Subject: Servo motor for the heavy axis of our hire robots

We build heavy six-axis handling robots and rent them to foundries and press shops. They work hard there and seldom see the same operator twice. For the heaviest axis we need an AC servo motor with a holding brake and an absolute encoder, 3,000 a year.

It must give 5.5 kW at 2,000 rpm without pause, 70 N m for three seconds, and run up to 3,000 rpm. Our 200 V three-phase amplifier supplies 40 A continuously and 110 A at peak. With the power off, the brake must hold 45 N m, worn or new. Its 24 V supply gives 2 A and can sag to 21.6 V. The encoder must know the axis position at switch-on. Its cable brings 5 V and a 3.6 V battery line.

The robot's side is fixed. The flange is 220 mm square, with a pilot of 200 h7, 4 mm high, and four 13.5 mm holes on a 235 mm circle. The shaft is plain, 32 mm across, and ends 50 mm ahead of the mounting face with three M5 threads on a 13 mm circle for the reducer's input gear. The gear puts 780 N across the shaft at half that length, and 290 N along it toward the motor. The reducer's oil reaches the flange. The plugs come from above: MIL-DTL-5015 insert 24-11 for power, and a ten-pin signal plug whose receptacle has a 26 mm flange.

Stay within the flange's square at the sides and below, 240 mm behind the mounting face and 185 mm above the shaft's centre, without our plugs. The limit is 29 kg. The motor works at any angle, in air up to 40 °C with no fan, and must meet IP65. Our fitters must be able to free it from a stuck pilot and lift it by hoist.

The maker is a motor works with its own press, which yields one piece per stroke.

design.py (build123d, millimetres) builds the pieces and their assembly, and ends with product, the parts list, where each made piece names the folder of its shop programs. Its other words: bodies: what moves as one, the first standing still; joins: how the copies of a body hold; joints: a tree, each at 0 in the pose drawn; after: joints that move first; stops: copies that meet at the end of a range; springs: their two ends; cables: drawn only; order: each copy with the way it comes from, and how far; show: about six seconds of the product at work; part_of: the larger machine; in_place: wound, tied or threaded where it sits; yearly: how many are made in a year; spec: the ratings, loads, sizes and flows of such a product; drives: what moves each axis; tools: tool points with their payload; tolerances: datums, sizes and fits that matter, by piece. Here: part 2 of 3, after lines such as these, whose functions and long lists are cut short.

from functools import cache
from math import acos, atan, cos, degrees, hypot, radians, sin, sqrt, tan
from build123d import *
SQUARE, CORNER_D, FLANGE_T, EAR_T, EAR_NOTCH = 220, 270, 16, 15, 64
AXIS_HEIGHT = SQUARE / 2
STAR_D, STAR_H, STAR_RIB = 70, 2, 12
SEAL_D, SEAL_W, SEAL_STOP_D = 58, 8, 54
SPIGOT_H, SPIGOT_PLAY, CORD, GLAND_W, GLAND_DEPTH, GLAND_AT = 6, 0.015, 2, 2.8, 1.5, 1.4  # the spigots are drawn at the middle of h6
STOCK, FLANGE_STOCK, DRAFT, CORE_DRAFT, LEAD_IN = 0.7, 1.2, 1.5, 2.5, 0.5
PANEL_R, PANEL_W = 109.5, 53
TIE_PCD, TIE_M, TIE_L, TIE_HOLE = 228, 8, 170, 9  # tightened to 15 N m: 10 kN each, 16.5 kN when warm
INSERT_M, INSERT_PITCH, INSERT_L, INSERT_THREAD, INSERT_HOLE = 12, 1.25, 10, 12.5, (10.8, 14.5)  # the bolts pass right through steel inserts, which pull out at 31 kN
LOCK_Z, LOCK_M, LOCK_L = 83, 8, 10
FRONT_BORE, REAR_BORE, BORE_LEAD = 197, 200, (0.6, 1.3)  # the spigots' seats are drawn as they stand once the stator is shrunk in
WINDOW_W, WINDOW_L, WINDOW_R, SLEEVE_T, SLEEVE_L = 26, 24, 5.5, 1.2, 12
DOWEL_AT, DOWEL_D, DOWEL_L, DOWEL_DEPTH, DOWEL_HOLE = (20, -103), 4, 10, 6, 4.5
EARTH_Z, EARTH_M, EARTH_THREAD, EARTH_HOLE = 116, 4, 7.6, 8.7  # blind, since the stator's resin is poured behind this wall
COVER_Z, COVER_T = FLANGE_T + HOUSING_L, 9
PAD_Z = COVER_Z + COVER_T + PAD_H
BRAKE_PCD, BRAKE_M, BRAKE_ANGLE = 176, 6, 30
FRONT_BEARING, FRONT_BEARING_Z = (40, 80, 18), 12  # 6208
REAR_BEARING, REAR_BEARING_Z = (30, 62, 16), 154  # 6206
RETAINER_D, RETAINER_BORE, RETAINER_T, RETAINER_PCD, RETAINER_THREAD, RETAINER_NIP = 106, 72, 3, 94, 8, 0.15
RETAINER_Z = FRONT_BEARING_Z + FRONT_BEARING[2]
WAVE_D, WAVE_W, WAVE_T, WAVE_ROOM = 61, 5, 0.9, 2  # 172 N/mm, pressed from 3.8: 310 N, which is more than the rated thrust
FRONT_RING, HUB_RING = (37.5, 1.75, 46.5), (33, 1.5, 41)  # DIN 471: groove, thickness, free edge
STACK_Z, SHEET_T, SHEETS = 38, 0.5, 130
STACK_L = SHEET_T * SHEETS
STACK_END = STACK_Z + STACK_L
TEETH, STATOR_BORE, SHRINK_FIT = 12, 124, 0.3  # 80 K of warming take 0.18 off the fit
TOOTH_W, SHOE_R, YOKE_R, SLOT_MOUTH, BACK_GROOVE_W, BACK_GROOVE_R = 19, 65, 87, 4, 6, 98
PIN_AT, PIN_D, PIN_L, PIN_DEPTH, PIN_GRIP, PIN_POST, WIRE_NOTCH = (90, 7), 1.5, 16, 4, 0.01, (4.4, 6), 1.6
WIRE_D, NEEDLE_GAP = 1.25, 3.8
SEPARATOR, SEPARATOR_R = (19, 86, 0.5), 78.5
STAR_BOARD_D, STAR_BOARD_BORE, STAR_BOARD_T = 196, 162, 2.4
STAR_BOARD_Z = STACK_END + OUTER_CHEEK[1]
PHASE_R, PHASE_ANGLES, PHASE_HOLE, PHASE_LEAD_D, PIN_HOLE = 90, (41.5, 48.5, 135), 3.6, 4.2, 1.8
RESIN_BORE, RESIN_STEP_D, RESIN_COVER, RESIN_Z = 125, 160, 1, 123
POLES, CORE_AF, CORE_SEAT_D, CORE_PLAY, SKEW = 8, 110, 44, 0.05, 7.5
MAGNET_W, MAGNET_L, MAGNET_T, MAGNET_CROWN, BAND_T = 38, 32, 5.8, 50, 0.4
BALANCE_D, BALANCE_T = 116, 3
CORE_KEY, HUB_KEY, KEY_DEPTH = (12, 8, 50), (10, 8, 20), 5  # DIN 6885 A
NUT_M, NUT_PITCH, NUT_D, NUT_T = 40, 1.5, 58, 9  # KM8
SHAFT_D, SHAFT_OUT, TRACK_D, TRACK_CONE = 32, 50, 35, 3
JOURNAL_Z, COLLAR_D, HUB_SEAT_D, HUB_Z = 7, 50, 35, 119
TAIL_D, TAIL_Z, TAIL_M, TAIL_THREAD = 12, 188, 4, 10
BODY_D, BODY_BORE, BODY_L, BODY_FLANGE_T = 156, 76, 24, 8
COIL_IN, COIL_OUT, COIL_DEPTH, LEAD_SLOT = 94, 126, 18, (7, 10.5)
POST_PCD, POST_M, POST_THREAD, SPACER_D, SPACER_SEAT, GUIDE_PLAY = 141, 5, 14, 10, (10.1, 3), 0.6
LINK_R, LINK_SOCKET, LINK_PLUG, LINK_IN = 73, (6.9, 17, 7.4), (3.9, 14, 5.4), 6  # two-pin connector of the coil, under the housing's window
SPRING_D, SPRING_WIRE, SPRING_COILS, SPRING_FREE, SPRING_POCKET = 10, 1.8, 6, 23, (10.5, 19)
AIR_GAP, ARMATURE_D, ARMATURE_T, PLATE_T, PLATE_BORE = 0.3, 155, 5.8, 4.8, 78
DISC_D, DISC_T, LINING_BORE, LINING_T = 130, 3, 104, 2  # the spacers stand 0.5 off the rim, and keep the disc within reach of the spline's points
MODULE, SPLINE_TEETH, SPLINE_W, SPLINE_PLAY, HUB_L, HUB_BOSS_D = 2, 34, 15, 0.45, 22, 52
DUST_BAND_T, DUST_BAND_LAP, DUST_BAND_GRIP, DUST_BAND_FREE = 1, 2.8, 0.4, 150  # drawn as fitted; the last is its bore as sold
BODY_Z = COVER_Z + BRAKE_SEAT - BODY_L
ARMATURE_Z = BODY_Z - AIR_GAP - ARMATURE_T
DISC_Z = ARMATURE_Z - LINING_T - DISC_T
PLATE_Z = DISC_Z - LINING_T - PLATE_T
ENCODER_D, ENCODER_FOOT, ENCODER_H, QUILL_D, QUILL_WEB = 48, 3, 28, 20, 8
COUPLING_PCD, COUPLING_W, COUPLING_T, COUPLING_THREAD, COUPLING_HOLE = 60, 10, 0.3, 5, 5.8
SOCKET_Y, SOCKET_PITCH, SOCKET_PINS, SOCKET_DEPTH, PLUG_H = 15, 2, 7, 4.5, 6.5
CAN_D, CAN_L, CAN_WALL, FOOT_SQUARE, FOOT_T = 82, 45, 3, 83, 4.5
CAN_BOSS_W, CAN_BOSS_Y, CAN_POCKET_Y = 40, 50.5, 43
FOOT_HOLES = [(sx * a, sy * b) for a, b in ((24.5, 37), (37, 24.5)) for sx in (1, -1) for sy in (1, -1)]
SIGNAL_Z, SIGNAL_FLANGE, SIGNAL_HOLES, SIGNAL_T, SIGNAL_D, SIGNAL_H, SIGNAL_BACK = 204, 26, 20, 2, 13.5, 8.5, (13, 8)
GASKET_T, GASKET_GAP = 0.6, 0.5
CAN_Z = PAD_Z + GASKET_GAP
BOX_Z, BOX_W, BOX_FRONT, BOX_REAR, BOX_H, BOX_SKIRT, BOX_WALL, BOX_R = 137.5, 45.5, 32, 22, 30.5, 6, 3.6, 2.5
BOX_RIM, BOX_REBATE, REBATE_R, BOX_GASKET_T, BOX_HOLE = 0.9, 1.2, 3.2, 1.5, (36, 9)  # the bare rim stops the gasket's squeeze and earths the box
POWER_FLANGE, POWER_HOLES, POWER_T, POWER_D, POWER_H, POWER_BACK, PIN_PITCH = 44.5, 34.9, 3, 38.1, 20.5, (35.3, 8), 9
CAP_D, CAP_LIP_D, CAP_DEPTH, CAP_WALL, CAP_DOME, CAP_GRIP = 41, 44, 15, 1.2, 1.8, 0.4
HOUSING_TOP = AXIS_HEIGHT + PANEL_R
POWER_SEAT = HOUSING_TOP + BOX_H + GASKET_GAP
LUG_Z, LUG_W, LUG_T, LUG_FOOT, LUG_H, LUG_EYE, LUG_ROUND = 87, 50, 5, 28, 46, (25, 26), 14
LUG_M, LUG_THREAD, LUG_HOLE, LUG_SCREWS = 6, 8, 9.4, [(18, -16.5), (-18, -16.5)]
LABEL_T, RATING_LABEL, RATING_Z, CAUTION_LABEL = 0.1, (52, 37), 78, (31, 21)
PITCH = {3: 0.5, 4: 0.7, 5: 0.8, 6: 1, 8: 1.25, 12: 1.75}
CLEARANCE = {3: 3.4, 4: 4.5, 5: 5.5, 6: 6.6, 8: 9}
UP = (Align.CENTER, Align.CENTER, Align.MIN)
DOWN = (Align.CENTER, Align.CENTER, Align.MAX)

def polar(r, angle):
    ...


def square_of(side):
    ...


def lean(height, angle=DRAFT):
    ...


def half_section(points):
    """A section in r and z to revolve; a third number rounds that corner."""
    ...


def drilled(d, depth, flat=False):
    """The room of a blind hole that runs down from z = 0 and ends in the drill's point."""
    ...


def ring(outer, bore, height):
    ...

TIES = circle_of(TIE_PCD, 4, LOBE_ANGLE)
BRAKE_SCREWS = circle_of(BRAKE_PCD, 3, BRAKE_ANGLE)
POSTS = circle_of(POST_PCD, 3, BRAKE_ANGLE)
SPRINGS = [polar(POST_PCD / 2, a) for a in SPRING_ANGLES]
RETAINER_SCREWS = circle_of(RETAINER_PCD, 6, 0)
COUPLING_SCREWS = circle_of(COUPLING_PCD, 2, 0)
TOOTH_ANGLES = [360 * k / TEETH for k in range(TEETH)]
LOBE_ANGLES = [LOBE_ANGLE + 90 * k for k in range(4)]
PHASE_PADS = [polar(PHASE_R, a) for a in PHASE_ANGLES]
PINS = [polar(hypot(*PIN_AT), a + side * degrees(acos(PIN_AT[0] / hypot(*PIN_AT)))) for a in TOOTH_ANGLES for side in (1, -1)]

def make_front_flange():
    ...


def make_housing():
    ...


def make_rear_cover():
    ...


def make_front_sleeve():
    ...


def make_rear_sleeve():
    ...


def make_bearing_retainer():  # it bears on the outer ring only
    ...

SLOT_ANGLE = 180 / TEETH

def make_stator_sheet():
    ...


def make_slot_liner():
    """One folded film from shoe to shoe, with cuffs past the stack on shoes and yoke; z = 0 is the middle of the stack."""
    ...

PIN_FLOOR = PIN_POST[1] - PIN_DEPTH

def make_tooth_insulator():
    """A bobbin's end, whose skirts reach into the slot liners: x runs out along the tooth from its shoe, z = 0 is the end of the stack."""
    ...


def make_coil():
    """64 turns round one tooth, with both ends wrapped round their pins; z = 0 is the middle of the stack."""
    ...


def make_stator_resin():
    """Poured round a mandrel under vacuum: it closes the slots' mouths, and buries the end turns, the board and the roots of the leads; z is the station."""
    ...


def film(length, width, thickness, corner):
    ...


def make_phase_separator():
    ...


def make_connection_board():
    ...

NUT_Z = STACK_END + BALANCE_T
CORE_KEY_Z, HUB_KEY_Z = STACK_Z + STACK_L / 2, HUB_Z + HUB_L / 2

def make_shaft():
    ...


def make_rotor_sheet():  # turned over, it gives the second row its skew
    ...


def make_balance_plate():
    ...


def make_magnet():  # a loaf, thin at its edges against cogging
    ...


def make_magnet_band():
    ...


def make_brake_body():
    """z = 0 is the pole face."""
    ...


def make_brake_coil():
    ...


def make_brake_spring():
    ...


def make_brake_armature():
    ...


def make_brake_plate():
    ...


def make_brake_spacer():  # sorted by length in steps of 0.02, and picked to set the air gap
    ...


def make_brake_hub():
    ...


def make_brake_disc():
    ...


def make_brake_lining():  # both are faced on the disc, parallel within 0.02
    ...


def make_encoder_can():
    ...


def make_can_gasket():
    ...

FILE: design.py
# ---------------------------------------------------------------- power box: z up, y toward the rear, origin under the receptacle

BOX_POST, BOX_TOP = 8.5, 4


def box_plan(z, inset=0):
    """The box's outline at a height: its sides lean by the draft, its front slopes back above the skirt."""
    side = lean(z, 1) + inset
    front = BOX_FRONT - side - (BOX_FRONT - BOX_REAR - 1) * max(z - BOX_SKIRT, 0) / (BOX_H - BOX_SKIRT)
    with BuildSketch(Plane.XY.offset(z), mode=Mode.PRIVATE) as plan:
        with Locations((0, (BOX_REAR - side - front) / 2)):
            RectangleRounded(BOX_W - 2 * side, BOX_REAR - side + front, BOX_R)
    return plan.sketch


@cache
def box_casting():
    with BuildPart(mode=Mode.PRIVATE) as casting:
        loft([box_plan(z) for z in (-STOCK, BOX_SKIRT, BOX_H + STOCK)], ruled=True)
        with BuildPart(mode=Mode.PRIVATE) as room:  # a cross, which leaves a post in each corner
            loft([box_plan(z, BOX_WALL + lean(z, 1)) for z in (-STOCK, BOX_SKIRT, BOX_H - BOX_TOP)], ruled=True)
            with BuildSketch(Plane.XY.offset(-STOCK)):
                for x, y in square_of(POWER_HOLES):
                    with Locations((x + (10 - BOX_POST / 2 + 0.5) * x / abs(x), y + (10 - BOX_POST / 2 + 0.5) * y / abs(y))):
                        RectangleRounded(20, 20, 3.5)
            extrude(amount=BOX_H, taper=-2, mode=Mode.SUBTRACT)
        add(room.part, mode=Mode.SUBTRACT)
        with Locations((0, 0, BOX_H - BOX_TOP)):
            Cone(BOX_HOLE[0] / 2 - STOCK - 0.4, BOX_HOLE[0] / 2 - STOCK, BOX_TOP + STOCK, align=UP, mode=Mode.SUBTRACT)
    return casting.part


def rebate_plan(play=0):
    with BuildSketch(mode=Mode.PRIVATE) as plan:
        with Locations((0, (BOX_REAR - BOX_FRONT) / 2)):
            RectangleRounded(BOX_W - 2 * (BOX_RIM + play), BOX_FRONT + BOX_REAR - 2 * (BOX_RIM + play), REBATE_R - play)
    return plan.sketch


@cache
def make_power_box():
    with BuildPart() as box:
        add(box_casting())
        split(bisect_by=Plane.XY)
        split(bisect_by=Plane.XY.offset(BOX_H), keep=Keep.BOTTOM)
        extrude(rebate_plan(), BOX_REBATE, mode=Mode.SUBTRACT)
        with Locations((0, 0, BOX_H)):
            add(drilled(*BOX_HOLE, flat=True), mode=Mode.SUBTRACT)
        with Locations(*square_of(POWER_HOLES)):
            Hole(CLEARANCE[3] / 2)
    return box.part


def make_box_gasket():
    with BuildPart() as gasket:
        with BuildSketch():
            add(rebate_plan(0.1))
            with Locations((0, (BOX_REAR - BOX_FRONT) / 2)):
                RectangleRounded(POWER_HOLES - 9, BOX_FRONT + BOX_REAR - 2 * BOX_WALL - 1, 2.5, mode=Mode.SUBTRACT)
            RectangleRounded(BOX_W - 2 * BOX_WALL - 1, POWER_HOLES - 9, 2.5, mode=Mode.SUBTRACT)
            with Locations(*square_of(POWER_HOLES)):
                Circle(3.2 / 2, mode=Mode.SUBTRACT)
        extrude(amount=BOX_GASKET_T)
    return gasket.part


CAP_LIP = CAP_DEPTH + 0.1


def cap_crown(r, z):
    """The cap's dome, from a radius and height to the small flat in its middle."""
    return (r, z), ((r + 3) / 2, z + 0.72 * CAP_DOME), (3, z + CAP_DOME)


def make_dust_cap():
    r, grip = CAP_D / 2, (POWER_D - CAP_GRIP) / 2
    outer, inner = cap_crown(CAP_LIP_D / 2 - 0.02, CAP_DEPTH + CAP_WALL), cap_crown(grip - 2, CAP_DEPTH)
    with BuildPart() as cap:
        with BuildSketch(Plane.XZ):
            with BuildLine():
                Polyline(inner[0], (grip, CAP_DEPTH), (grip + 0.05, CAP_DEPTH - 2.8), (grip + 0.45, CAP_DEPTH - 4), (grip + 0.65, 0), (r - 0.2, 0), (r + 0.1, CAP_DEPTH - 0.7), (CAP_LIP_D / 2, CAP_LIP), outer[0])
                ThreePointArc(*outer)
                Polyline(outer[2], (0, outer[2][1]), (0, inner[2][1]), inner[2])
                ThreePointArc(*inner)
            make_face()
        revolve(axis=Axis.Z)
    return cap.part


def make_lifting_lug():
    """Bent from plate: z up, y toward the rear, origin under the middle of the upright."""
    heel = LUG_T / 2
    with BuildPart() as lug:
        with BuildSketch(Plane.YZ.offset(-LUG_W / 2)) as section:
            Polygon((heel, 0), (heel, LUG_H), (-heel, LUG_H), (-heel, LUG_T), (heel - LUG_FOOT, LUG_T), (heel - LUG_FOOT, 0), align=None)
            fillet(section.vertices().sort_by_distance((heel, 0, 0))[0], 2 * LUG_T)
            fillet(section.vertices().sort_by_distance((-heel, LUG_T, 0))[0], LUG_T)
        extrude(amount=LUG_W)
        fillet(lug.edges().filter_by(Axis.Y).group_by(Axis.Z)[-1], LUG_ROUND)
        with Locations(Location((0, 0, LUG_EYE[1]), (90, 0, 0))):
            Hole(LUG_EYE[0] / 2)
        with Locations(*LUG_SCREWS):
            Hole(CLEARANCE[LUG_M] / 2)
    return lug.part


def make_rating_label():
    return film(*RATING_LABEL, LABEL_T, 1)


def make_caution_label():
    return film(*CAUTION_LABEL, LABEL_T, 1)


# ---------------------------------------------------------------- bought parts

def cap_screw(m, length):
    head, key = {3: (5.5, 2.5), 4: (7, 3), 6: (10, 5), 8: (13, 6)}[m]
    with BuildPart() as screw:
        revolve(half_section([(0, -length), (m * 0.4, -length), (m / 2, m * 0.1 - length), (m / 2, 0), (head / 2, 0), (head / 2, m * 0.9), (head / 2 - m * 0.1, m), (0, m)]), Axis.Z)
        with BuildSketch(Plane.XY.offset(m)):
            RegularPolygon(key / 2, 6, major_radius=False)
        extrude(amount=-0.55 * m, mode=Mode.SUBTRACT)
    return screw.part


def pan_screw(m, length):
    head, height = {3: (5.6, 2.4), 4: (8, 3.1)}[m]
    with BuildPart() as screw:
        revolve(half_section([(0, -length), (m * 0.4, -length), (m / 2, m * 0.15 - length), (m / 2, 0), (head / 2, 0), (head / 2, height, height * 0.6), (0, height)]), Axis.Z)
        with BuildSketch(Plane.XY.offset(height)):
            Rectangle(head / 2, m / 5)
            Rectangle(m / 5, head / 2)
        extrude(amount=-height / 2, mode=Mode.SUBTRACT)
    return screw.part


def countersunk_screw(m, length):
    with BuildPart() as screw:
        revolve(half_section([(0, -length), (m * 0.4, -length), (m / 2, m * 0.1 - length), (m / 2, -0.62 * m), (1.12 * m, 0), (0, 0)]), Axis.Z)
        with BuildSketch():
            RegularPolygon(0.3 * m, 6, major_radius=False)
        extrude(amount=-0.45 * m, mode=Mode.SUBTRACT)
    return screw.part


def make_lock_screw():
    with BuildPart() as screw:
        revolve(half_section([(0, -LOCK_L), (2.75, -LOCK_L), (2.75, 2 - LOCK_L), (LOCK_M / 2, 3.25 - LOCK_L), (LOCK_M / 2, 0), (0, 0)]), Axis.Z)
        with BuildSketch():
            RegularPolygon(2, 6, major_radius=False)
        extrude(amount=-3.5, mode=Mode.SUBTRACT)
    return screw.part


def pin(d, length, point):
    with BuildPart() as part:
        Cylinder(d / 2, length, align=UP)
        chamfer(part.edges().filter_by(GeomType.CIRCLE), point)
    return part.part


def bearing_rings(bore, outer, width):
    """The inner ring, and the outer ring with the balls and seals."""
    land, shield = bore / 2 + (outer - bore) * 0.15, outer / 2 - (outer - bore) * 0.1
    pitch, ball = (bore + outer) / 4, (outer - bore) * 0.15
    with BuildPart() as inner_ring:
        revolve(half_section([(bore / 2, 0, 1), (land, 0), (land, width), (bore / 2, width, 1)]), Axis.Z)
        with Locations((0, 0, width / 2)):
            Torus(pitch, ball + 0.02, mode=Mode.SUBTRACT)
    with BuildPart() as outer_ring:
        revolve(half_section([(land + 0.05, 0.6), (shield, 0.6), (shield, 0), (outer / 2, 0, 1), (outer / 2, width, 1), (shield, width), (shield, width - 0.6), (land + 0.05, width - 0.6)]), Axis.Z)
        with Locations((0, 0, width / 2)):
            Torus(pitch, ball)
    return inner_ring.part, outer_ring.part


def retaining_ring(groove, thickness, edge):
    with BuildPart() as clip:
        add(ring(max(groove, edge), min(groove, edge), thickness))
        Box(groove + edge, groove / 8, thickness, align=(Align.MIN, Align.CENTER, Align.MIN), mode=Mode.SUBTRACT)
    return clip.part


def make_wave_washer():
    """Three waves, as they sit behind the rear bearing."""
    rise = WAVE_ROOM + 0.2 - WAVE_T
    with BuildPart() as wave:
        for a in range(0, 121, 10):
            with BuildSketch(Plane.XZ.rotated((0, 0, a))):
                with Locations(((WAVE_D - WAVE_W) / 2, WAVE_T / 2 + rise * (1 - cos(radians(3 * a))) / 2)):
                    Rectangle(WAVE_W, WAVE_T)
        loft()
    with BuildPart() as washer:
        with PolarLocations(0, 3):
            add(wave.part)
    return washer.part


def o_ring(bore):
    with BuildPart() as cord:
        Torus((bore + CORD) / 2, CORD / 2)
    return cord.part


def make_shaft_seal():
    """Its back and dust lip lie at z = 0; its open side, with the main lip and the garter spring, goes toward the reducer's oil."""
    r, lip = SEAL_D / 2 + 0.1, TRACK_D / 2
    with BuildPart() as seal:
        revolve(half_section([(r, SEAL_W), (r - 2, SEAL_W), (r - 2, 2), (lip + 2.5, 2), (lip + 2.5, SEAL_W - 1.5), (lip + 0.8, SEAL_W - 1.5), (lip - 0.1, SEAL_W - 3), (lip + 0.8, 3), (lip - 0.05, 1.5), (lip + 1.5, 0.8),
                              (lip + 5, 0.8), (lip + 5.5, 0), (r - 0.5, 0), (r, 0.5)]), Axis.Z)
        with Locations((0, 0, SEAL_W - 3)):
            Torus(lip + 2.9, 0.9)
    return seal.part


def parallel_key(width, height, length):
    with BuildPart() as key:
        with BuildSketch(Plane.YZ):
            SlotOverall(length, width, rotation=90)
        extrude(amount=height)
    return key.part


def make_lock_nut():
    with BuildPart() as nut:
        add(ring(NUT_D, NUT_M, NUT_T))
        with PolarLocations(NUT_D / 2, 4):
            Box(5, 6, NUT_T, align=UP, mode=Mode.SUBTRACT)
    return nut.part


# MIL-DTL-5015 insert 24-11: the middle row D, E, F has size 8 contacts (46 A), the rows A, B, C at the key and G, H, I size 12 (23 A); A, D and G lie toward -x
POWER_PINS = [(PIN_PITCH * i, PIN_PITCH * j, 2.4 if j else 3.6) for j in (-1, 0, 1) for i in (-1, 0, 1)]
SIGNAL_PINS = [(2.6 * (i - (n - 1) / 2), y, 0.9) for n, y in ((3, 2.6), (4, 0), (3, -2.6)) for i in range(n)]
CUP_L = 4


def receptacle(flange, holes, thickness, barrel, height, back, pins):
    """A box-mounting receptacle on z = 0: flange, keyed barrel, pins, and solder cups behind."""
    with BuildPart() as part:
        with BuildSketch():
            RectangleRounded(flange, flange, 2.5)
            with Locations(*square_of(holes)):
                Circle(CLEARANCE[3] / 2, mode=Mode.SUBTRACT)
        extrude(amount=thickness)
        Cylinder(back[0] / 2, back[1], align=DOWN)
        with Locations((0, 0, thickness)):
            add(ring(barrel, barrel * 0.84, height))
            with Locations((0, barrel * 0.42)):
                Box(barrel / 12, barrel / 12, height - 1, align=UP)
        for x, y, d in pins:
            with Locations((x, y, thickness)):
                Cylinder(d / 2, height * 0.75, align=UP)
            with Locations((x, y, -back[1])):
                Cylinder(d * 0.75, CUP_L, align=DOWN)
    return part.part


def flange_gasket(flange, holes, bore):
    with BuildPart() as gasket:
        with BuildSketch():
            RectangleRounded(flange + 0.8, flange + 0.8, 1)
            Circle(bore / 2 + 0.3, mode=Mode.SUBTRACT)
            with Locations(*square_of(holes)):
                Circle(CLEARANCE[3] / 2, mode=Mode.SUBTRACT)
        extrude(amount=GASKET_T)
    return gasket.part


TERMINAL_T, TERMINAL_REACH, BARREL_D, BARREL_L = 0.9, 15, 5.6, 6.8


def make_earth_terminal():
    with BuildPart() as terminal:
        add(ring(9.5, 4.3, TERMINAL_T))
        with Locations((0, 3)):
            Box(4, TERMINAL_REACH - BARREL_L - 2, TERMINAL_T, align=(Align.CENTER, Align.MIN, Align.MIN))
        with Locations(Location((0, TERMINAL_REACH, BARREL_D / 2), (90, 0, 0))):
            add(ring(BARREL_D, 3.6, BARREL_L))
    return terminal.part


def make_lead_sleeve():
    with BuildPart() as sleeve:
        with BuildSketch():
            RectangleRounded(WINDOW_W, WINDOW_L, WINDOW_R)
            offset(amount=-SLEEVE_T, mode=Mode.SUBTRACT)
        extrude(amount=-SLEEVE_L)
    return sleeve.part


def make_dust_band():
    """Stretched over plate and body: it keeps the linings' dust in, and leads off the disc."""
    bore = BODY_D - DUST_BAND_GRIP
    return ring(bore + 2 * DUST_BAND_T, bore, BODY_Z - PLATE_Z - PLATE_T + 2 * DUST_BAND_LAP)


def brake_connector():
    """The coil's socket, lying under z = 0, and the plug in it, which leaves toward +y."""
    middle = (0, LINK_SOCKET[1] - LINK_IN, -LINK_SOCKET[2] / 2)
    with BuildPart() as socket:
        Box(*LINK_SOCKET, align=(Align.CENTER, Align.MIN, Align.MAX))
        with Locations(middle):
            Box(LINK_PLUG[0] - 0.04, *LINK_PLUG[1:], align=(Align.CENTER, Align.MIN, Align.CENTER), mode=Mode.SUBTRACT)
    with BuildPart() as plug:
        with Locations(middle):
            Box(*LINK_PLUG, align=(Align.CENTER, Align.MIN, Align.CENTER))
    return socket.part, plug.part


PLUG_L, PLUG_W = SOCKET_PITCH * (SOCKET_PINS - 1) + 2.7, 3.3


def encoder():
    """The body with its plate spring and keyed socket, and the hollow shaft that turns in it; z = 0 is the pad's face."""
    foot, knee, root, seat = COUPLING_PCD / 2 + 4, ENCODER_D / 2 + 2, ENCODER_D / 2 - 4, TAIL_Z - PAD_Z
    with BuildPart() as body:
        with BuildSketch(Plane.XZ):
            Polygon((foot, 0), (foot, COUPLING_T), (knee, COUPLING_T), (knee, ENCODER_FOOT), (root, ENCODER_FOOT), (root, ENCODER_FOOT - COUPLING_T), (knee - COUPLING_T, ENCODER_FOOT - COUPLING_T), (knee - COUPLING_T, 0), align=None)
        extrude(amount=COUPLING_W / 2, both=True)
        mirror(about=Plane.YZ)
        revolve(half_section([(QUILL_D / 2 + 0.05, ENCODER_FOOT), (ENCODER_D / 2, ENCODER_FOOT), (ENCODER_D / 2, ENCODER_H, 1.5), (TAIL_D / 2, ENCODER_H), (TAIL_D / 2, ENCODER_H - 2), (QUILL_D / 2 + 0.05, ENCODER_H - 2)]), Axis.Z)
        with Locations(*COUPLING_SCREWS):
            Hole(CLEARANCE[3] / 2)
        with Locations((0, SOCKET_Y, ENCODER_H)):
            Box(PLUG_L, PLUG_W, SOCKET_DEPTH, align=DOWN, mode=Mode.SUBTRACT)
            with Locations((0, 2)):
                Box(3, 2, SOCKET_DEPTH, align=DOWN, mode=Mode.SUBTRACT)
    bore, way, room = TAIL_D / 2 + 0.01, CLEARANCE[TAIL_M] / 2, TAIL_M
    with BuildPart() as quill:
        revolve(half_section([(bore + LEAD_IN, 1), (QUILL_D / 2, 1), (QUILL_D / 2, ENCODER_H - 2.5), (room, ENCODER_H - 2.5), (room, seat + QUILL_WEB), (way, seat + QUILL_WEB), (way, seat), (bore, seat), (bore, 1 + LEAD_IN)]), Axis.Z)
    return body.part, quill.part


def make_encoder_plug():
    with BuildPart() as plug:
        Box(PLUG_L, PLUG_W + 0.04, PLUG_H, align=UP)
        with Locations((0, 1.9)):
            Box(2.8, 0.7, PLUG_H, align=UP)
        with GridLocations(SOCKET_PITCH, 0, SOCKET_PINS, 1):  # cavities of the crimped leads
            Box(1.2, 1.6, PLUG_H, align=UP, mode=Mode.SUBTRACT)
    return plug.part


def make_encoder_receptacle():
    with BuildPart() as part:
        add(receptacle(SIGNAL_FLANGE, SIGNAL_HOLES, SIGNAL_T, SIGNAL_D, SIGNAL_H, SIGNAL_BACK, SIGNAL_PINS))
        with Locations((0, SIGNAL_HOLES / 2, SIGNAL_T)):  # pip on the side of the key
            Cone(1.5, 0.9, 0.8, align=UP)
    return part.part


# ---------------------------------------------------------------- assembly

MOTOR = Plane(origin=(0, 0, AXIS_HEIGHT), x_dir=(-1, 0, 0), z_dir=(0, 1, 0)).location
TIE_WASHER, PLAIN_WASHER, BRAKE_WASHER = (12.7, 8.1, 2), (15, 8.4, 1.6), (11, 6.7, 1)
EARTH_WASHER, BOX_WASHER, COUPLING_WASHER = (8, 4.3, 0.5), (6, 3.2, 0.4), (7, 3.2, 0.5)
LINK_Z, TIE_Z = BODY_Z + LEAD_SLOT[1], COVER_Z + COVER_T + PLAIN_WASHER[2]
PLUG_Z = PAD_Z + ENCODER_H - SOCKET_DEPTH
SQUEEZE = (GASKET_T - GASKET_GAP) / 2


def at(z, xy=(0, 0), turn=0, flip=False):
    return MOTOR * Pos(*xy, z) * Rot(0, 0, turn) * Rot(180 * flip, 0, 0)


def on_tooth(angle, z, flip=False):
    return at(z, polar(SHOE_R, angle), angle, flip)


if __name__ == "__main__":
    front_inner, front_outer = bearing_rings(*FRONT_BEARING)
    rear_inner, rear_outer = bearing_rings(*REAR_BEARING)
    insulator, coil, separator, magnet = make_tooth_insulator(), make_coil(), make_phase_separator(), make_magnet()
    stator_sheet, rotor_sheet, balance_plate, dowel = make_stator_sheet(), make_rotor_sheet(), make_balance_plate(), pin(DOWEL_D, DOWEL_L, 0.4)
    spring, spacer, lining, caution_label = make_brake_spring(), make_brake_spacer(), make_brake_lining(), make_caution_label()
    tie_bolt, brake_screw, plate_screw, lock_screw = cap_screw(TIE_M, TIE_L), cap_screw(BRAKE_M, 16), countersunk_screw(POST_M, 30), make_lock_screw()
    tie_washer, plain_washer, brake_washer, box_washer, coupling_washer = (ring(*sizes) for sizes in (TIE_WASHER, PLAIN_WASHER, BRAKE_WASHER, BOX_WASHER, COUPLING_WASHER))
    insert, retainer_screw, coupling_screw = ring(INSERT_M, TIE_M, INSERT_L), countersunk_screw(3, 10), cap_screw(3, 5)
    can_screw, signal_screw, box_screw, lug_screw = pan_screw(3, 10), pan_screw(3, 6), pan_screw(3, 40), cap_screw(LUG_M, 12)
    liner, terminal_pin = make_slot_liner(), pin(PIN_D, PIN_L, 0.4)
    (brake_socket, brake_plug), (encoder_body, encoder_shaft) = brake_connector(), encoder()
    signal = Pos(0, SIGNAL_Z, AXIS_HEIGHT + CAN_BOSS_Y + GASKET_GAP)
    power = Pos(0, BOX_Z, POWER_SEAT)
    assembly = Compound(children=[
        at(0) * make_front_flange(),  # Front flange-1
        at(FLANGE_T) * make_housing(),  # Housing-1
        at(COVER_Z) * make_rear_cover(),  # Rear cover-1
        *[at(FLANGE_T - INSERT_L - 0.2, p) * insert for p in TIES],  # Thread insert
        *[at(COVER_Z + COVER_T, p) * plain_washer for p in TIES],  # Plain washer
        *[at(TIE_Z, p) * tie_washer for p in TIES],  # Tie bolt washer
        *[at(TIE_Z + TIE_WASHER[2], p) * tie_bolt for p in TIES],  # Tie bolt
        *[at(z - DOWEL_L / 2, DOWEL_AT) * dowel for z in (FLANGE_T, COVER_Z)],  # Dowel
        at(FLANGE_T + GLAND_AT + GLAND_W / 2) * o_ring(FRONT_BORE - 2 * GLAND_DEPTH),  # Front O-ring-1
        at(COVER_Z - GLAND_AT - GLAND_W / 2) * o_ring(REAR_BORE - 2 * GLAND_DEPTH),  # Rear O-ring-1
        at(SEAL_W - STAR_H, flip=True) * make_shaft_seal(),  # Shaft seal-1
        at(FRONT_BEARING_Z) * make_front_sleeve(),  # Front bearing sleeve-1
        at(FRONT_BEARING_Z) * front_outer,  # Front bearing outer ring-1
        at(FRONT_BEARING_Z) * front_inner,  # Front bearing inner ring-1
        at(RETAINER_Z) * make_bearing_retainer(),  # Bearing retainer-1
        *[at(RETAINER_Z + RETAINER_T, p) * retainer_screw for p in RETAINER_SCREWS],  # Retainer screw
        at(FRONT_BEARING_Z - FRONT_RING[1]) * retaining_ring(*FRONT_RING),  # Shaft circlip-1
        at(REAR_BEARING_Z + REAR_BEARING[2] + WAVE_ROOM, flip=True) * make_rear_sleeve(),  # Rear bearing sleeve-1
        at(REAR_BEARING_Z) * rear_outer,  # Rear bearing outer ring-1
        at(REAR_BEARING_Z) * rear_inner,  # Rear bearing inner ring-1
        at(REAR_BEARING_Z + REAR_BEARING[2] - 0.2) * make_wave_washer(),  # Wave washer-1
        *[at(STACK_Z + SHEET_T * k) * stator_sheet for k in range(SHEETS)],  # Stator sheet
        *[at(STACK_Z + STACK_L / 2, turn=a) * liner for a in TOOTH_ANGLES],  # Slot liner
        *[on_tooth(a, z, z == STACK_Z) * insulator for z in (STACK_Z, STACK_END) for a in TOOTH_ANGLES],  # Tooth insulator
        *[at(STACK_END + PIN_FLOOR, p) * terminal_pin for p in PINS],  # Terminal pin
        *[on_tooth(a, STACK_Z + STACK_L / 2) * coil for a in TOOTH_ANGLES],  # Stator coil
        *[at(STACK_Z + STACK_L / 2, turn=a + SLOT_ANGLE) * Pos(SEPARATOR_R, SEPARATOR[2] - NEEDLE_GAP / 2, 0) * Rot(90, 0, 0) * separator for a in TOOTH_ANGLES],  # Phase separator
        at(STAR_BOARD_Z) * make_connection_board(),  # Connection board-1
        at(0) * make_stator_resin(),  # Stator resin-1
        *[at(LOCK_Z, polar(BACK_GROOVE_R + LOCK_L, a), a) * Rot(0, 90, 0) * lock_screw for a in LOBE_ANGLES],  # Stator lock screw
        at(0) * make_shaft(),  # Shaft-1
        at(CORE_KEY_Z, (CORE_SEAT_D / 2 - KEY_DEPTH, 0)) * parallel_key(*CORE_KEY),  # Core key-1
        *[at(z) * balance_plate for z in (STACK_Z - BALANCE_T, STACK_END)],  # Balance plate
        *[at(STACK_Z + SHEET_T * (k + (k >= SHEETS / 2)), flip=k >= SHEETS / 2) * rotor_sheet for k in range(SHEETS)],  # Rotor sheet
        at(NUT_Z) * make_lock_nut(),  # Lock nut-1
        *[at(STACK_Z + (row + 0.5) * STACK_L / 2 - MAGNET_L / 2, turn=360 * k / POLES + SKEW * (0.5 - row)) * Pos(CORE_AF / 2, 0, 0) * magnet for row in (0, 1) for k in range(POLES)],  # Rotor magnet
        at(STACK_Z) * make_magnet_band(),  # Magnet band-1
        at(HUB_KEY_Z, (HUB_SEAT_D / 2 - KEY_DEPTH, 0)) * parallel_key(*HUB_KEY),  # Hub key-1
        at(HUB_Z) * make_brake_hub(),  # Brake hub-1
        at(HUB_Z + HUB_L) * retaining_ring(*HUB_RING),  # Hub circlip-1
        at(BODY_Z) * make_brake_body(),  # Brake body-1
        at(BODY_Z + 1) * make_brake_coil(),  # Brake coil-1
        *[at(BODY_Z - AIR_GAP, p) * spring for p in SPRINGS],  # Brake spring
        *[at(PLATE_Z + PLATE_T, p) * spacer for p in POSTS],  # Brake spacer
        at(LINK_Z, (0, LINK_R)) * brake_socket,  # Brake socket-1
        at(LINK_Z, (0, LINK_R)) * brake_plug,  # Brake plug-1
        at(ARMATURE_Z) * make_brake_armature(),  # Brake armature-1
        at(DISC_Z) * make_brake_disc(),  # Brake disc-1
        *[at(z) * lining for z in (DISC_Z - LINING_T, DISC_Z + DISC_T)],  # Brake lining

        at(PLATE_Z) * make_brake_plate(),  # Brake plate-1
        *[at(PLATE_Z, p, flip=True) * plate_screw for p in POSTS],  # Plate screw
        at(PLATE_Z + PLATE_T - DUST_BAND_LAP) * make_dust_band(),  # Brake dust band-1
        *[at(COVER_Z + COVER_T, p) * brake_washer for p in BRAKE_SCREWS],  # Brake screw washer
        *[at(COVER_Z + COVER_T + BRAKE_WASHER[2], p) * brake_screw for p in BRAKE_SCREWS],  # Brake screw
        at(PAD_Z) * encoder_body,  # Encoder body-1
        at(PAD_Z) * encoder_shaft,  # Encoder shaft-1
        at(TAIL_Z + QUILL_WEB) * cap_screw(TAIL_M, 16),  # Encoder screw-1
        *[at(PAD_Z + COUPLING_T, p) * coupling_washer for p in COUPLING_SCREWS],  # Coupling washer
        *[at(PAD_Z + COUPLING_T + COUPLING_WASHER[2], p) * coupling_screw for p in COUPLING_SCREWS],  # Coupling screw
        at(PLUG_Z, (0, SOCKET_Y)) * make_encoder_plug(),  # Encoder plug-1
        at(PAD_Z - SQUEEZE) * make_can_gasket(),  # Can gasket-1
        at(CAN_Z) * make_encoder_can(),  # Encoder can-1
        *[at(CAN_Z + FOOT_T, p) * can_screw for p in FOOT_HOLES],  # Can screw
        signal * Pos(0, 0, -GASKET_GAP - SQUEEZE) * flange_gasket(SIGNAL_FLANGE, SIGNAL_HOLES, SIGNAL_BACK[0]),  # Encoder receptacle gasket-1
        signal * make_encoder_receptacle(),  # Encoder receptacle-1
        *[signal * Pos(x, y, SIGNAL_T) * signal_screw for x, y in square_of(SIGNAL_HOLES)],  # Receptacle screw
        Pos(0, BOX_Z, HOUSING_TOP) * make_lead_sleeve(),  # Lead sleeve-1
        Pos(0, EARTH_Z, HOUSING_TOP) * ring(*EARTH_WASHER),  # Earth washer-1
        Pos(0, EARTH_Z, HOUSING_TOP + EARTH_WASHER[2]) * Rot(0, 0, -45) * make_earth_terminal(),  # Earth terminal-1
        Pos(0, EARTH_Z, HOUSING_TOP + EARTH_WASHER[2] + TERMINAL_T) * pan_screw(EARTH_M, 8),  # Earth screw-1
        Pos(0, BOX_Z, HOUSING_TOP + (BOX_REBATE - BOX_GASKET_T) / 2) * make_box_gasket(),  # Box gasket-1
        Pos(0, BOX_Z, HOUSING_TOP) * make_power_box(),  # Power box-1
        power * Pos(0, 0, -GASKET_GAP - SQUEEZE) * flange_gasket(POWER_FLANGE, POWER_HOLES, POWER_BACK[0]),  # Power receptacle gasket-1
        power * receptacle(POWER_FLANGE, POWER_HOLES, POWER_T, POWER_D, POWER_H, POWER_BACK, POWER_PINS),  # Power receptacle-1
        *[power * Pos(x, y, POWER_T) * box_washer for x, y in square_of(POWER_HOLES)],  # Box screw washer
        *[power * Pos(x, y, POWER_T + BOX_WASHER[2]) * box_screw for x, y in square_of(POWER_HOLES)],  # Box screw
        power * Pos(0, 0, POWER_T + POWER_H - CAP_DEPTH) * make_dust_cap(),  # Dust cap-1
        Pos(0, LUG_Z, HOUSING_TOP) * make_lifting_lug(),  # Lifting lug-1
        *[Pos(x, LUG_Z + y, HOUSING_TOP + LUG_T) * lug_screw for x, y in LUG_SCREWS],  # Lug screw
        Plane(origin=(-PANEL_R, RATING_Z, AXIS_HEIGHT), x_dir=(0, 1, 0), z_dir=(-1, 0, 0)).location * make_rating_label(),  # Rating label-1
        at(CAN_Z + CAN_L) * caution_label,  # Caution label-1
        Pos(0, BOX_Z + BOX_REAR - lean(BOX_H / 2, 1), HOUSING_TOP + BOX_H / 2) * Rot(1 - 90, 0, 0) * caution_label,  # Caution label-2
    ])


def copies(name, count, first=1):
    return [f"{name}-{k}" for k in range(first, first + count)]


def made(folder, material, finish, **more):
    return {"folder": folder, "material": material, "finish": finish, **more}


def bought(name, finish, material, grams, **more):
    return {"bought": name, "finish": finish, "material": material, "grams": grams, **more}


def male_thread(m, z0, z1):
    return [{"male": True, "d": m, "pitch": PITCH[m], "from": [0, 0, z0], "to": [0, 0, z1]}]


def world(z, xy=(0, 0)):
    return [round(v, 3) for v in (-xy[0], z, AXIS_HEIGHT + xy[1])]


REAR, FRONT, ABOVE, BELOW = [0, 1, 0], [0, -1, 0], [0, 0, 1], [0, 0, -1]


def outward(angle):
    return [round(v, 5) for v in (-cos(radians(angle)), 0, sin(radians(angle)))]


def put(names, way=None, travel=None):
    return {"put": [names] if isinstance(names, str) else names, **({"from": way, "travel": travel} if way else {})}


def band(d, z, size, angle=0):
    """The band of a round face, named by a point on its skin."""
    return {"at": [round(v, 4) for v in (*polar(d / 2, angle), z)], "size": size}


def wire(d, finish, *points):
    return {"d": d, "finish": finish, "through": [["frame", list(p), list(way)] for p, way in points]}


STATOR_SHEETS, ROTOR_SHEETS = copies("Stator sheet", SHEETS), copies("Rotor sheet", SHEETS)
CUPS = POWER_SEAT - POWER_BACK[1] - CUP_L
SIGNAL_CUPS = AXIS_HEIGHT + CAN_BOSS_Y + GASKET_GAP - SIGNAL_BACK[1] - CUP_L
PLUG_TOP = PLUG_Z + PLUG_H
LEFT, RIGHT = [-1, 0, 0], [1, 0, 0]
LEAD_BEND, LEAD_CREST_Z = 3 * PHASE_LEAD_D, COVER_Z - SPIGOT_H - 3


def round_axis(z, r, angle, way=1):
    """A cable's point on a circle about the axis, and its heading along that circle."""
    return world(z, polar(r, angle)), outward(angle + 90 * way)


def in_box(x, y, z):
    return [x, BOX_Z + y, HOUSING_TOP + z]


def phase_lead(k, colour, radius, lane, column):
    """Out of the resin, back to the brake's flange and forward again to the window; this wave is the slack that lets the receptacle come out of the box for soldering."""
    way, x = 1 if PHASE_ANGLES[k] < 90 else -1, PIN_PITCH * column
    crest, slant, trough = (PHASE_ANGLES[k] + n * way * degrees(LEAD_BEND / radius) for n in (1, 2, 3))
    rise = world(lane, (way * LEAD_BEND - x, PHASE_R - 3))
    middle, along = round_axis((LEAD_CREST_Z + lane) / 2, radius, slant, way)
    along[1] = -round(tan(2 * atan((LEAD_CREST_Z - lane) / 2 / LEAD_BEND)), 3)
    return wire(PHASE_LEAD_D, colour, (world(STAR_BOARD_Z + STAR_BOARD_T, PHASE_PADS[k]), REAR), (world(RESIN_Z, PHASE_PADS[k]), REAR), (world(LEAD_CREST_Z - LEAD_BEND, polar(radius, PHASE_ANGLES[k])), REAR),
                round_axis(LEAD_CREST_Z, radius, crest, way), (middle, along), round_axis(lane, radius, trough, way),
                (rise, [way, 0, 0]), ([x, lane, rise[2] + LEAD_BEND], ABOVE), ([x, BOX_Z, CUPS], ABOVE))


def brake_leads(k):
    """From the coil through its slot to the socket, and from the plug to pins B and A with one turn in the box."""
    z, top, level = LINK_Z - LINK_SOCKET[2] / 2 + 3 * (0.5 - k), LINK_R + LINK_SOCKET[1] - LINK_IN + LINK_PLUG[1], 11.5 - 2 * k
    return [wire(1.6, "yellow plastic", (world(z, (0, COIL_OUT / 2 - 0.2)), ABOVE), (world(z, (0, LINK_R)), ABOVE)),
            wire(1.6, "yellow plastic", (world(z, (0, top)), ABOVE), (in_box(0, 6.5 - 2 * k, level - 5), ABOVE), (in_box(5, 6.5 - 2 * k, level), RIGHT), (in_box(10, 11.5 - k, level), REAR),
                 (in_box(5, 16.5, level), [-1, 0, 0.1]), ([-PIN_PITCH * k, BOX_Z + PIN_PITCH, CUPS], [0, -0.6, 0.8]))]


def earth_leads():
    """One turn round the other leads to pin G, and a bare link on to pin H."""
    x, y = polar(TERMINAL_REACH, 45)
    pin_g = [-PIN_PITCH, BOX_Z - PIN_PITCH, CUPS]
    return [wire(3.6, "green plastic", (in_box(x, EARTH_Z - BOX_Z + y, EARTH_WASHER[2] + BARREL_D / 2), [0.7, 0.7, 0]), (in_box(15, 0, 3.5), REAR), (in_box(0, 15, 4), LEFT), (in_box(-15, 2, 6), [0, -1, 0.2]), (pin_g, [0.3, -0.2, 1])),
            wire(2.6, "tin", (pin_g, RIGHT), ([0, *pin_g[1:]], RIGHT))]


def signal_lead(k, colour, cup):
    """A loop in the can, which lets it come off far enough to reach the plug."""
    place = (SOCKET_PINS - 1) / 2 - k
    z, side, contact = PLUG_TOP + 7, 1.2 * place, (SOCKET_PITCH * place, SOCKET_Y)
    return wire(1, colour, (world(PLUG_Z, contact), REAR), (world(PLUG_TOP, contact), REAR), (world(z, (side, SOCKET_Y - 8)), BELOW), (world(z, (side, -8)), BELOW), (world(z, (-13, -21 - side)), RIGHT),
                (world(z, (-26 - side, -8)), ABOVE), (world(z - 5 + cup[1], (-16 - side, 23)), [-0.65, -0.3, 0.7]), ([cup[0], SIGNAL_Z + cup[1], SIGNAL_CUPS], ABOVE))


def stack(sheets):
    return [put(sheets[0]), *[put(sheet, REAR, 5) for sheet in sheets[1:]]]


def locked(screws, host):
    """Threads that are locked and sealed with an anaerobic adhesive."""
    return [[screw, host, "glue"] for screw in screws]


ENCODER = "optical absolute encoder size 48 with bearings and stator coupling, 17 bit, turn count on a battery down to 2.75 V, battery and overheat alarms, RS-485, case ground pin, 5 V 0.1 A, 115 C"

product = {
    "name": "Flat AC servo motor 5.5 kW with brake and absolute encoder",
    "yearly": 3000,
    "part_of": "industrial robot",
    "pieces": {
        "Front flange": made("front_flange", "aluminium A356", "black paint"),  # the mounting face and the pilot are masked and stay bright
        "Housing": made("housing", "aluminium 6063-T6", "black paint"),
        "Rear cover": made("rear_cover", "aluminium A380", "black paint"),
        "Front bearing sleeve": made("front_sleeve", "structural steel S355", "steel"),
        "Rear bearing sleeve": made("rear_sleeve", "structural steel S355", "steel"),
        "Bearing retainer": made("bearing_retainer", "mild steel S235", "zinc steel"),
        "Lifting lug": made("lifting_lug", "structural steel S355", "zinc steel"),
        "Stator sheet": made("stator_sheet", "electrical steel M400-50A", "steel"),
        "Slot liner": made("slot_liner", "PET", "white plastic", flexible=True),  # a class F laminate of polyester film and fleece
        "Tooth insulator": made("tooth_insulator", "PPS-GF40", "#d9cfb4 plastic"),
        "Phase separator": made("phase_separator", "PET", "white plastic"),  # a class F laminate of polyester film and fleece
        "Connection board": made("connection_board", "FR4", "green"),
        "Shaft": made("shaft", "alloy steel 42CrMo4", "steel", threads=[{"male": True, "d": NUT_M, "pitch": NUT_PITCH, "from": [0, 0, NUT_Z + 2], "to": [0, 0, HUB_Z]},
                                                                        {"male": False, "d": TAIL_M, "pitch": PITCH[TAIL_M], "from": [0, 0, TAIL_Z], "to": [0, 0, TAIL_Z - TAIL_THREAD]}]),
        "Rotor sheet": made("rotor_sheet", "electrical steel M400-50A", "steel"),
        "Balance plate": made("balance_plate", "stainless steel 304", "stainless steel"),
        "Brake hub": made("brake_hub", "steel C45", "blackened steel"),
        "Brake body": made("brake_body", "mild steel S235", "zinc steel"),
        "Brake spring": made("brake_spring", "spring steel", "blackened steel"),
        "Brake spacer": made("brake_spacer", "free-cutting steel 11SMnPb30", "zinc steel"),
        "Brake armature": made("brake_armature", "mild steel S235", "blackened steel"),
        "Brake disc": made("brake_disc", "steel C45", "blackened steel"),
        "Brake lining": made("brake_lining", "bakelite", "brown plastic"),  # a filled phenolic with a friction of 0.35
        "Brake plate": made("brake_plate", "mild steel S235", "blackened steel"),
        "Encoder can": made("encoder_can", "aluminium A380", "black paint"),
        "Can gasket": made("can_gasket", "rubber NBR", "black rubber"),
        "Power box": made("power_box", "aluminium A380", "black paint"),
        "Box gasket": made("box_gasket", "rubber NBR", "black rubber"),
        "Dust cap": made("dust_cap", "LDPE", "black plastic", flexible=True),
        "Rating label": made("rating_label", "PET", "white plastic"),
        "Caution label": made("caution_label", "PET", "white plastic"),
        "Tie bolt": bought("JIS B 1176 socket cap screw M8 x 170, class 10.9, made to length", "blackened steel", "steel", 72, threads=male_thread(TIE_M, 28 - TIE_L, -TIE_L)),
        "Tie bolt washer": bought("DIN 7980 spring washer for M8", "blackened steel", "spring steel", 1),
        "Plain washer": bought("DIN 433 washer 8.4 x 15 x 1.6", "blackened steel", "steel", 1.5),
        "Thread insert": bought("solid steel thread insert M8 in M12 x 1.25, 10 long", "zinc steel", "steel", 4.5,
                                threads=[{"male": male, "d": m, "pitch": INSERT_PITCH, "from": [0, 0, INSERT_L], "to": [0, 0, 0]} for male, m in ((True, INSERT_M), (False, TIE_M))]),
        "Retainer screw": {"bought": "ISO10642 M3x10"},
        "Lug screw": {"bought": "ISO4762 M6x12"},
        "Brake screw": {"bought": "ISO4762 M6x16", "finish": "blackened steel"},
        "Brake screw washer": bought("bonded sealing washer 6.7 x 11 x 1", "blackened steel", "steel", 0.5),
        "Plate screw": {"bought": "ISO10642 M5x30"},
        "Encoder screw": {"bought": "ISO4762 M4x16"},
        "Coupling screw": {"bought": "ISO4762 M3x5"},
        "Coupling washer": {"bought": "ISO7089 M3"},
        "Can screw": {"bought": "ISO7045 M3x10", "finish": "blackened steel"},
        "Receptacle screw": {"bought": "ISO7045 M3x6", "finish": "blackened steel"},
        "Box screw": bought("DIN 7985 pan head screw M3 x 40", "blackened steel", "steel", 2.2, threads=male_thread(3, 0, -40)),
        "Box screw washer": bought("DIN 6798 A serrated washer 3.2", "blackened steel", "spring steel", 0.06),
        "Earth screw": {"bought": "ISO7045 M4x8"},
        "Dowel": {"bought": "ISO2338 4x10"},
        "Stator lock screw": bought("ISO 4028 dog-point set screw M8 x 10", "steel", "steel", 2.6, threads=male_thread(LOCK_M, 0, 2 - LOCK_L)),
        "Lock nut": bought("KM8 lock nut M40 x 1.5", "steel", "steel", 90, threads=[{"male": False, "d": NUT_M, "pitch": NUT_PITCH, "from": [0, 0, 0], "to": [0, 0, NUT_T]}]),
        "Core key": bought("DIN 6885 A parallel key 12 x 8 x 50", "steel", "steel", 36),
        "Hub key": bought("DIN 6885 A parallel key 10 x 8 x 20", "steel", "steel", 11),
        "Front bearing outer ring": bought("ball bearing 6208-2RS C3 40 x 80 x 18", "steel", "bearing steel", 260),
        "Front bearing inner ring": bought("ball bearing 6208-2RS C3 40 x 80 x 18", "steel", "bearing steel", 110),
        "Rear bearing outer ring": bought("ball bearing 6206-2RS C3 30 x 62 x 16", "steel", "bearing steel", 140),
        "Rear bearing inner ring": bought("ball bearing 6206-2RS C3 30 x 62 x 16", "steel", "bearing steel", 60),
        "Shaft circlip": bought("DIN 471 circlip 40 x 1.75", "blackened steel", "spring steel", 7, flexible=True),
        "Hub circlip": bought("DIN 471 circlip 35 x 1.5", "blackened steel", "spring steel", 5, flexible=True),
        "Wave washer": bought("wave spring washer 61 x 51 x 0.9, free height 3.8, 310 N at 2, for bearing 6206", "blackened steel", "spring steel", 6.2, flexible=True),
        "Front O-ring": {"bought": "ORING 194x2"},
        "Rear O-ring": {"bought": "ORING 197x2"},
        "Shaft seal": bought("double-lip shaft seal TC 35 x 58 x 8 FKM", "black rubber", "rubber FKM", 15),
        "Stator coil": bought("enamelled copper winding wire 1.25 mm class H, 64 turns", "copper", "copper", 150),  # the wire is bought and the maker winds it
        "Terminal pin": bought("tinned copper terminal pin 1.5 x 16 with a knurled foot", "tin", "copper", 0.25),
        "Stator resin": bought("filled epoxy potting resin, class H", "#2a2622 plastic", "epoxy", 770),
        "Rotor magnet": bought("NdFeB magnet N40UH 38 x 32 x 5.8", "nickel", "NdFeB", 42),
        "Magnet band": bought("resin-impregnated glass banding tape 0.4", "#d8cf9a plastic", "glass fibre tape", 19, flexible=True),
        "Brake coil": bought("potted brake coil 24 V 42 W", "copper", "copper", 560),
        "Brake dust band": bought(f"FKM cover ring of {DUST_BAND_FREE} free bore, stretched onto a spring-applied brake of {BODY_D}", "black rubber", "rubber FKM", 17),
        "Brake socket": bought("Micro-Fit 3.0 type connector socket, 2 pins 5 A, 125 C", "black plastic", "PBT-GF30", 0.8),
        "Brake plug": bought("Micro-Fit 3.0 type connector plug, 2 pins 5 A, 125 C", "black plastic", "PBT-GF30", 0.5),
        "Encoder body": bought(ENCODER, "aluminium", "aluminium", 85),
        "Encoder shaft": bought(ENCODER, "stainless steel", "stainless steel", 40),
        "Encoder plug": bought("DuraClik ISL plug, 7 pins, 125 C", "white plastic", "PBT-GF30", 0.5),
        "Encoder receptacle": bought("JN2AS10ML receptacle, 10 pins 3 A", "black paint", "zinc", 15),
        "Encoder receptacle gasket": bought("NBR flange gasket for JN2 receptacle", "black rubber", "rubber NBR", 0.4),
        "Power receptacle": bought("JL04V-2E24-11PE receptacle, 3 pins 46 A (size 8) and 6 pins 23 A (size 12), 250 V, earth pins bonded to the shell", "black paint", "aluminium", 75),
        "Power receptacle gasket": bought("NBR flange gasket for shell size 24", "black rubber", "rubber NBR", 0.8),
        "Earth terminal": bought("crimp ring terminal R5.5-4", "tin", "copper", 1.5),
        "Earth washer": bought("DIN 6798 A serrated washer 4.3", "zinc steel", "spring steel", 0.2),
        "Lead sleeve": bought("EPDM sleeve 29 x 1.2, 12 long", "black rubber", "rubber EPDM", 1.5),
    },
    "bodies": {
        "frame": ["Front flange-1"],
        "rotor": ["Shaft-1", "Core key-1", *copies("Balance plate", 2), *ROTOR_SHEETS, "Lock nut-1", *copies("Rotor magnet", 2 * POLES), "Magnet band-1", "Hub key-1", "Brake hub-1", "Hub circlip-1",
                  "Brake disc-1", *copies("Brake lining", 2),  # released, the disc floats along its spline by half the air gap
                  "Front bearing inner ring-1", "Rear bearing inner ring-1", "Shaft circlip-1", "Encoder shaft-1", "Encoder screw-1"],
        "armature": ["Brake armature-1"],
    },
    "joins": [
        *[[a, b, "glue"] for a, b in zip(STATOR_SHEETS, STATOR_SHEETS[1:])],  # the sheets' bonding varnish
        *[[a, b, "glue"] for a, b in zip(ROTOR_SHEETS, ROTOR_SHEETS[1:])],
        *[[sheet, "Housing-1", "press"] for sheet in STATOR_SHEETS],  # shrunk in, with the housing at 150 C
        *[[f"Stator coil-{k % TEETH + 1}", f"Tooth insulator-{k + 1}", "tie"] for k in range(2 * TEETH)],
        *[[f"Tooth insulator-{k + 1}", STATOR_SHEETS[-(k // TEETH)], "glue"] for k in range(2 * TEETH)],  # these, the liners and the separators by the resin
        *[[liner, STATOR_SHEETS[SHEETS // 2], "glue"] for liner in copies("Slot liner", TEETH)],
        *[[f"Phase separator-{k}", f"Stator coil-{k}", "glue"] for k in range(1, TEETH + 1)],
        *[[terminal, other, how] for k, terminal in enumerate(copies("Terminal pin", 2 * TEETH))
          for other, how in ((f"Tooth insulator-{TEETH + k // 2 + 1}", "press"), (f"Stator coil-{k // 2 + 1}", "solder"), ("Connection board-1", "solder"))],
        *[["Stator resin-1", other, "glue"] for other in ("Housing-1", "Connection board-1", STATOR_SHEETS[0], STATOR_SHEETS[-1])],
        *[[f"Rotor magnet-{k + 1}", ROTOR_SHEETS[SHEETS // 4 + k // POLES * SHEETS // 2], "glue"] for k in range(2 * POLES)],
        *[["Magnet band-1", magnet, "tie"] for magnet in copies("Rotor magnet", 2 * POLES)],
        ["Front bearing inner ring-1", "Shaft-1", "press"], ["Rear bearing inner ring-1", "Shaft-1", "press"], ["Shaft seal-1", "Front flange-1", "press"],
        ["Front bearing sleeve-1", "Front flange-1", "press"], ["Rear bearing sleeve-1", "Rear cover-1", "press"],  # shrunk in, with the casting at 150 C
        ["Dowel-1", "Front flange-1", "press"], ["Dowel-2", "Rear cover-1", "press"],  # m6 pins in reamed blind holes, drawn size on size
        ["Brake coil-1", "Brake body-1", "glue"], ["Brake lining-1", "Brake disc-1", "glue"], ["Brake lining-2", "Brake disc-1", "glue"],
        ["Brake socket-1", "Brake body-1", "glue"], ["Lead sleeve-1", "Housing-1", "glue"],
        ["Brake dust band-1", "Brake plate-1", "press"], ["Brake dust band-1", "Brake body-1", "press"], ["Dust cap-1", "Power receptacle-1", "press"],
        ["Encoder plug-1", "Encoder body-1", "press"], ["Brake plug-1", "Brake socket-1", "press"],  # held by their own contacts and locks
        *locked(["Lock nut-1", "Encoder screw-1"], "Shaft-1"), *locked(copies("Plate screw", 3) + copies("Brake screw", 3), "Brake body-1"), *locked(copies("Receptacle screw", 4), "Encoder can-1"),
        *locked(copies("Thread insert", 4) + copies("Retainer screw", 6), "Front flange-1"),
        *locked(copies("Stator lock screw", 4) + copies("Box screw", 4) + copies("Lug screw", 2), "Housing-1"), *locked(copies("Coupling screw", 2) + copies("Can screw", 8), "Rear cover-1"),
        ["Rating label-1", "Housing-1", "glue"], ["Caution label-1", "Encoder can-1", "glue"], ["Caution label-2", "Power box-1", "glue"],
    ],
    "joints": [
        {"name": "rotor", "type": "hinge", "on": "frame", "moves": "rotor", "at": world(0), "axis": FRONT, "after": {"brake release": AIR_GAP}},
        {"name": "brake release", "type": "slide", "on": "frame", "moves": "armature", "at": world(ARMATURE_Z), "axis": REAR, "range": [0, AIR_GAP]},  # the brake coil pulls it; it is not listed as a drive
    ],
    "stops": [
        {"joint": "brake release", "at": 0, "between": ["Brake armature-1", "Brake lining-2"]},
        {"joint": "brake release", "at": AIR_GAP, "between": ["Brake armature-1", "Brake body-1"]},
    ],
    "springs": [{"copy": f"Brake spring-{k + 1}", "from": ["frame", world(BODY_Z + SPRING_POCKET[1], p)], "to": ["armature", world(BODY_Z - AIR_GAP, p)]} for k, p in enumerate(SPRINGS)],
    "drives": [
        {"joint": "rotor", "by": ["Stator coil-1", "Rotor magnet-1"], "rated": 26.3, "peak": 70, "speed": 18000, "brake": True},
    ],
    "tools": [{"on": "Shaft-1", "at": world(-SHAFT_OUT), "payload_kg": 0}],
    # Supply, all from the robot's cabinet, which has the fuses and the overload trip, and whose stop button cuts the amplifier and the brake rail, so that the springs hold the axis:
    #   motor, 3 x 200 V, 32 A rated, 96 A peak for 3 s, from the servo amplifier: power pins D, E, F, size 8, 46 A each for continuous duty -> 5.5 mm2 leads -> connection board -> terminal pins -> 4 coils a phase, in star
    #   brake, 24 V, 1.75 A, from the amplifier's brake output, with its surge suppressor: power pins A, B -> 0.5 mm2 leads -> brake plug and socket -> brake coil
    #   earth: power pins G and H together, 46 A, and the receptacle's shell -> 5.5 mm2 lead -> ring terminal on the housing's milled, unpainted seat, on which the box's unpainted rim stands too
    #   encoder, 5 V, 0.1 A, and battery, 3.6 V, with the RS-485 pair, which also carries its battery and overheat alarms: encoder receptacle -> six leads -> plug -> encoder
    #   shield of the encoder's cable: encoder receptacle's pin 9 -> seventh lead -> plug -> the encoder's case, which is screwed to the rear cover
    "cables": [
        phase_lead(0, "red plastic", PHASE_R + 2.5, BOX_Z - 7, -1), phase_lead(1, "white plastic", PHASE_R - 2.5, BOX_Z - 2, 0), phase_lead(2, "black plastic", PHASE_R, BOX_Z - 7, 1),
        *brake_leads(0), *brake_leads(1), *earth_leads(),
        *[signal_lead(k, f"{colour} plastic", SIGNAL_PINS[cup]) for k, (colour, cup) in enumerate(zip(("red", "black", "pink", "grey", "blue", "violet", "green"), (6, 2, 5, 4, 0, 3, 8)))],
    ],
    "order": [
        {"group": "stator pack", "steps": stack(STATOR_SHEETS)},  # the three packs are stacked and bonded under their dies
        {"group": "front pack", "steps": stack(ROTOR_SHEETS[:SHEETS // 2])},
        {"group": "rear pack", "steps": stack(ROTOR_SHEETS[SHEETS // 2:])},
        {"group": "stator", "steps": [
            put("@stator pack"), put(copies("Slot liner", TEETH), REAR, 75),
            put(copies("Tooth insulator", TEETH), FRONT, 15), put(copies("Tooth insulator", TEETH, TEETH + 1), REAR, 15), put(copies("Terminal pin", 2 * TEETH), REAR, 15),
            {"put": copies("Stator coil", TEETH), "in_place": "wound"},
            put(copies("Phase separator", TEETH), REAR, 100), put("Connection board-1", REAR, 10)]},
        {"group": "housed stator", "steps": [
            put("Housing-1"), put("@stator", REAR, 145), *[put(f"Stator lock screw-{k + 1}", outward(a), 30) for k, a in enumerate(LOBE_ANGLES)],
            {"put": ["Stator resin-1"], "in_place": "poured"}, put("Lead sleeve-1", ABOVE, 15)]},  # the phase leads are laid out through the window while the housing is still open
        {"group": "rotor", "steps": [
            put("Shaft-1"), put("Balance plate-1", REAR, 160), put("Core key-1", outward(0), 45), put("@front pack", REAR, 160), put("@rear pack", REAR, 160),
            put("Balance plate-2", REAR, 90), put("Lock nut-1", REAR, 90),
            *[put(f"Rotor magnet-{k + 1}", outward(360 * k / POLES + SKEW * (0.5 - k // POLES)), 15) for k in range(2 * POLES)],
            {"put": ["Magnet band-1"], "in_place": "wound"},
            put("Hub key-1", outward(0), 55), put("Brake hub-1", REAR, 75), put("Hub circlip-1", REAR, 55), put(["Rear bearing inner ring-1", "Rear bearing outer ring-1"], REAR, 40)]},
        {"group": "lined disc", "steps": [put("Brake disc-1"), put("Brake lining-1", FRONT, 5), put("Brake lining-2", REAR, 5)]},
        {"group": "brake", "steps": [  # built on a splined mandrel in the body's bore, which holds the disc on the axis while the plate is screwed down
            put("Brake body-1"), put("Brake coil-1", FRONT, 25), put("Brake socket-1", FRONT, 15), put(copies("Brake spring", len(SPRINGS)), FRONT, 25), put(copies("Brake spacer", 3), FRONT, 10),
            put("Brake armature-1", FRONT, 20), put("@lined disc", FRONT, 15), put("Brake plate-1", FRONT, 10), put(copies("Plate screw", 3), FRONT, 35), put("Brake dust band-1", FRONT, 25)]},
        {"group": "rear end", "steps": [  # the wave washer is stuck in with grease
            put("Rear cover-1"), put("Rear bearing sleeve-1", FRONT, 25), put("Dowel-2", FRONT, 15), put("Rear O-ring-1", FRONT, 15), put("Wave washer-1", FRONT, 25), put("@brake", FRONT, 20),
            put(copies("Brake screw washer", 3), REAR, 15), put(copies("Brake screw", 3), REAR, 30)]},
        {"group": "wired can", "steps": [put("Encoder can-1"), put("Encoder receptacle gasket-1", ABOVE, 5), put("Encoder receptacle-1", ABOVE, 20), put(copies("Receptacle screw", 4), ABOVE, 20)]},
        put("Front flange-1"), put("Front bearing sleeve-1", REAR, 25), put(copies("Thread insert", 4), REAR, 25), put("Dowel-1", REAR, 25), put("Front O-ring-1", REAR, 20),
        put(["Front bearing outer ring-1", "Front bearing inner ring-1"], REAR, 30), put("Bearing retainer-1", REAR, 10), put(copies("Retainer screw", 6), REAR, 20),
        put("@rotor", REAR, 90), put("Shaft circlip-1", FRONT, 65), put("Shaft seal-1", FRONT, 60), put("@housed stator", REAR, 180),
        put("@rear end", REAR, 75),  # the shaft is free, so the pointed teeth turn it into the centred disc; a 24 V service lead through the window then releases the brake, and the disc settles
        put(copies("Plain washer", 4), REAR, 25), put(copies("Tie bolt washer", 4), REAR, 25), put(copies("Tie bolt", 4), REAR, 185), put("Brake plug-1", ABOVE, 35),
        put("Earth washer-1", ABOVE, 5), put("Earth terminal-1", ABOVE, 10), put("Earth screw-1", ABOVE, 15), put("Box gasket-1", ABOVE, 10), put("Power box-1", ABOVE, 15),
        put("Power receptacle gasket-1", ABOVE, 5), put("Power receptacle-1", ABOVE, 20), put(copies("Box screw washer", 4), ABOVE, 25), put(copies("Box screw", 4), ABOVE, 65), put("Dust cap-1", ABOVE, 20),
        put(["Encoder body-1", "Encoder shaft-1"], REAR, 20), put("Encoder screw-1", REAR, 35), put(copies("Coupling washer", 2), REAR, 30), put(copies("Coupling screw", 2), REAR, 40),
        put("Encoder plug-1", REAR, 10),  # with direct current holding the rotor on a phase, that angle is written into the encoder as its zero
        put("Can gasket-1", REAR, 35), put("@wired can", REAR, 35), put(copies("Can screw", 8), REAR, 55),
        put("Lifting lug-1", ABOVE, 15), put(copies("Lug screw", 2), ABOVE, 30),
        put("Rating label-1", LEFT, 5), put(copies("Caution label", 2), REAR, 5),
    ],
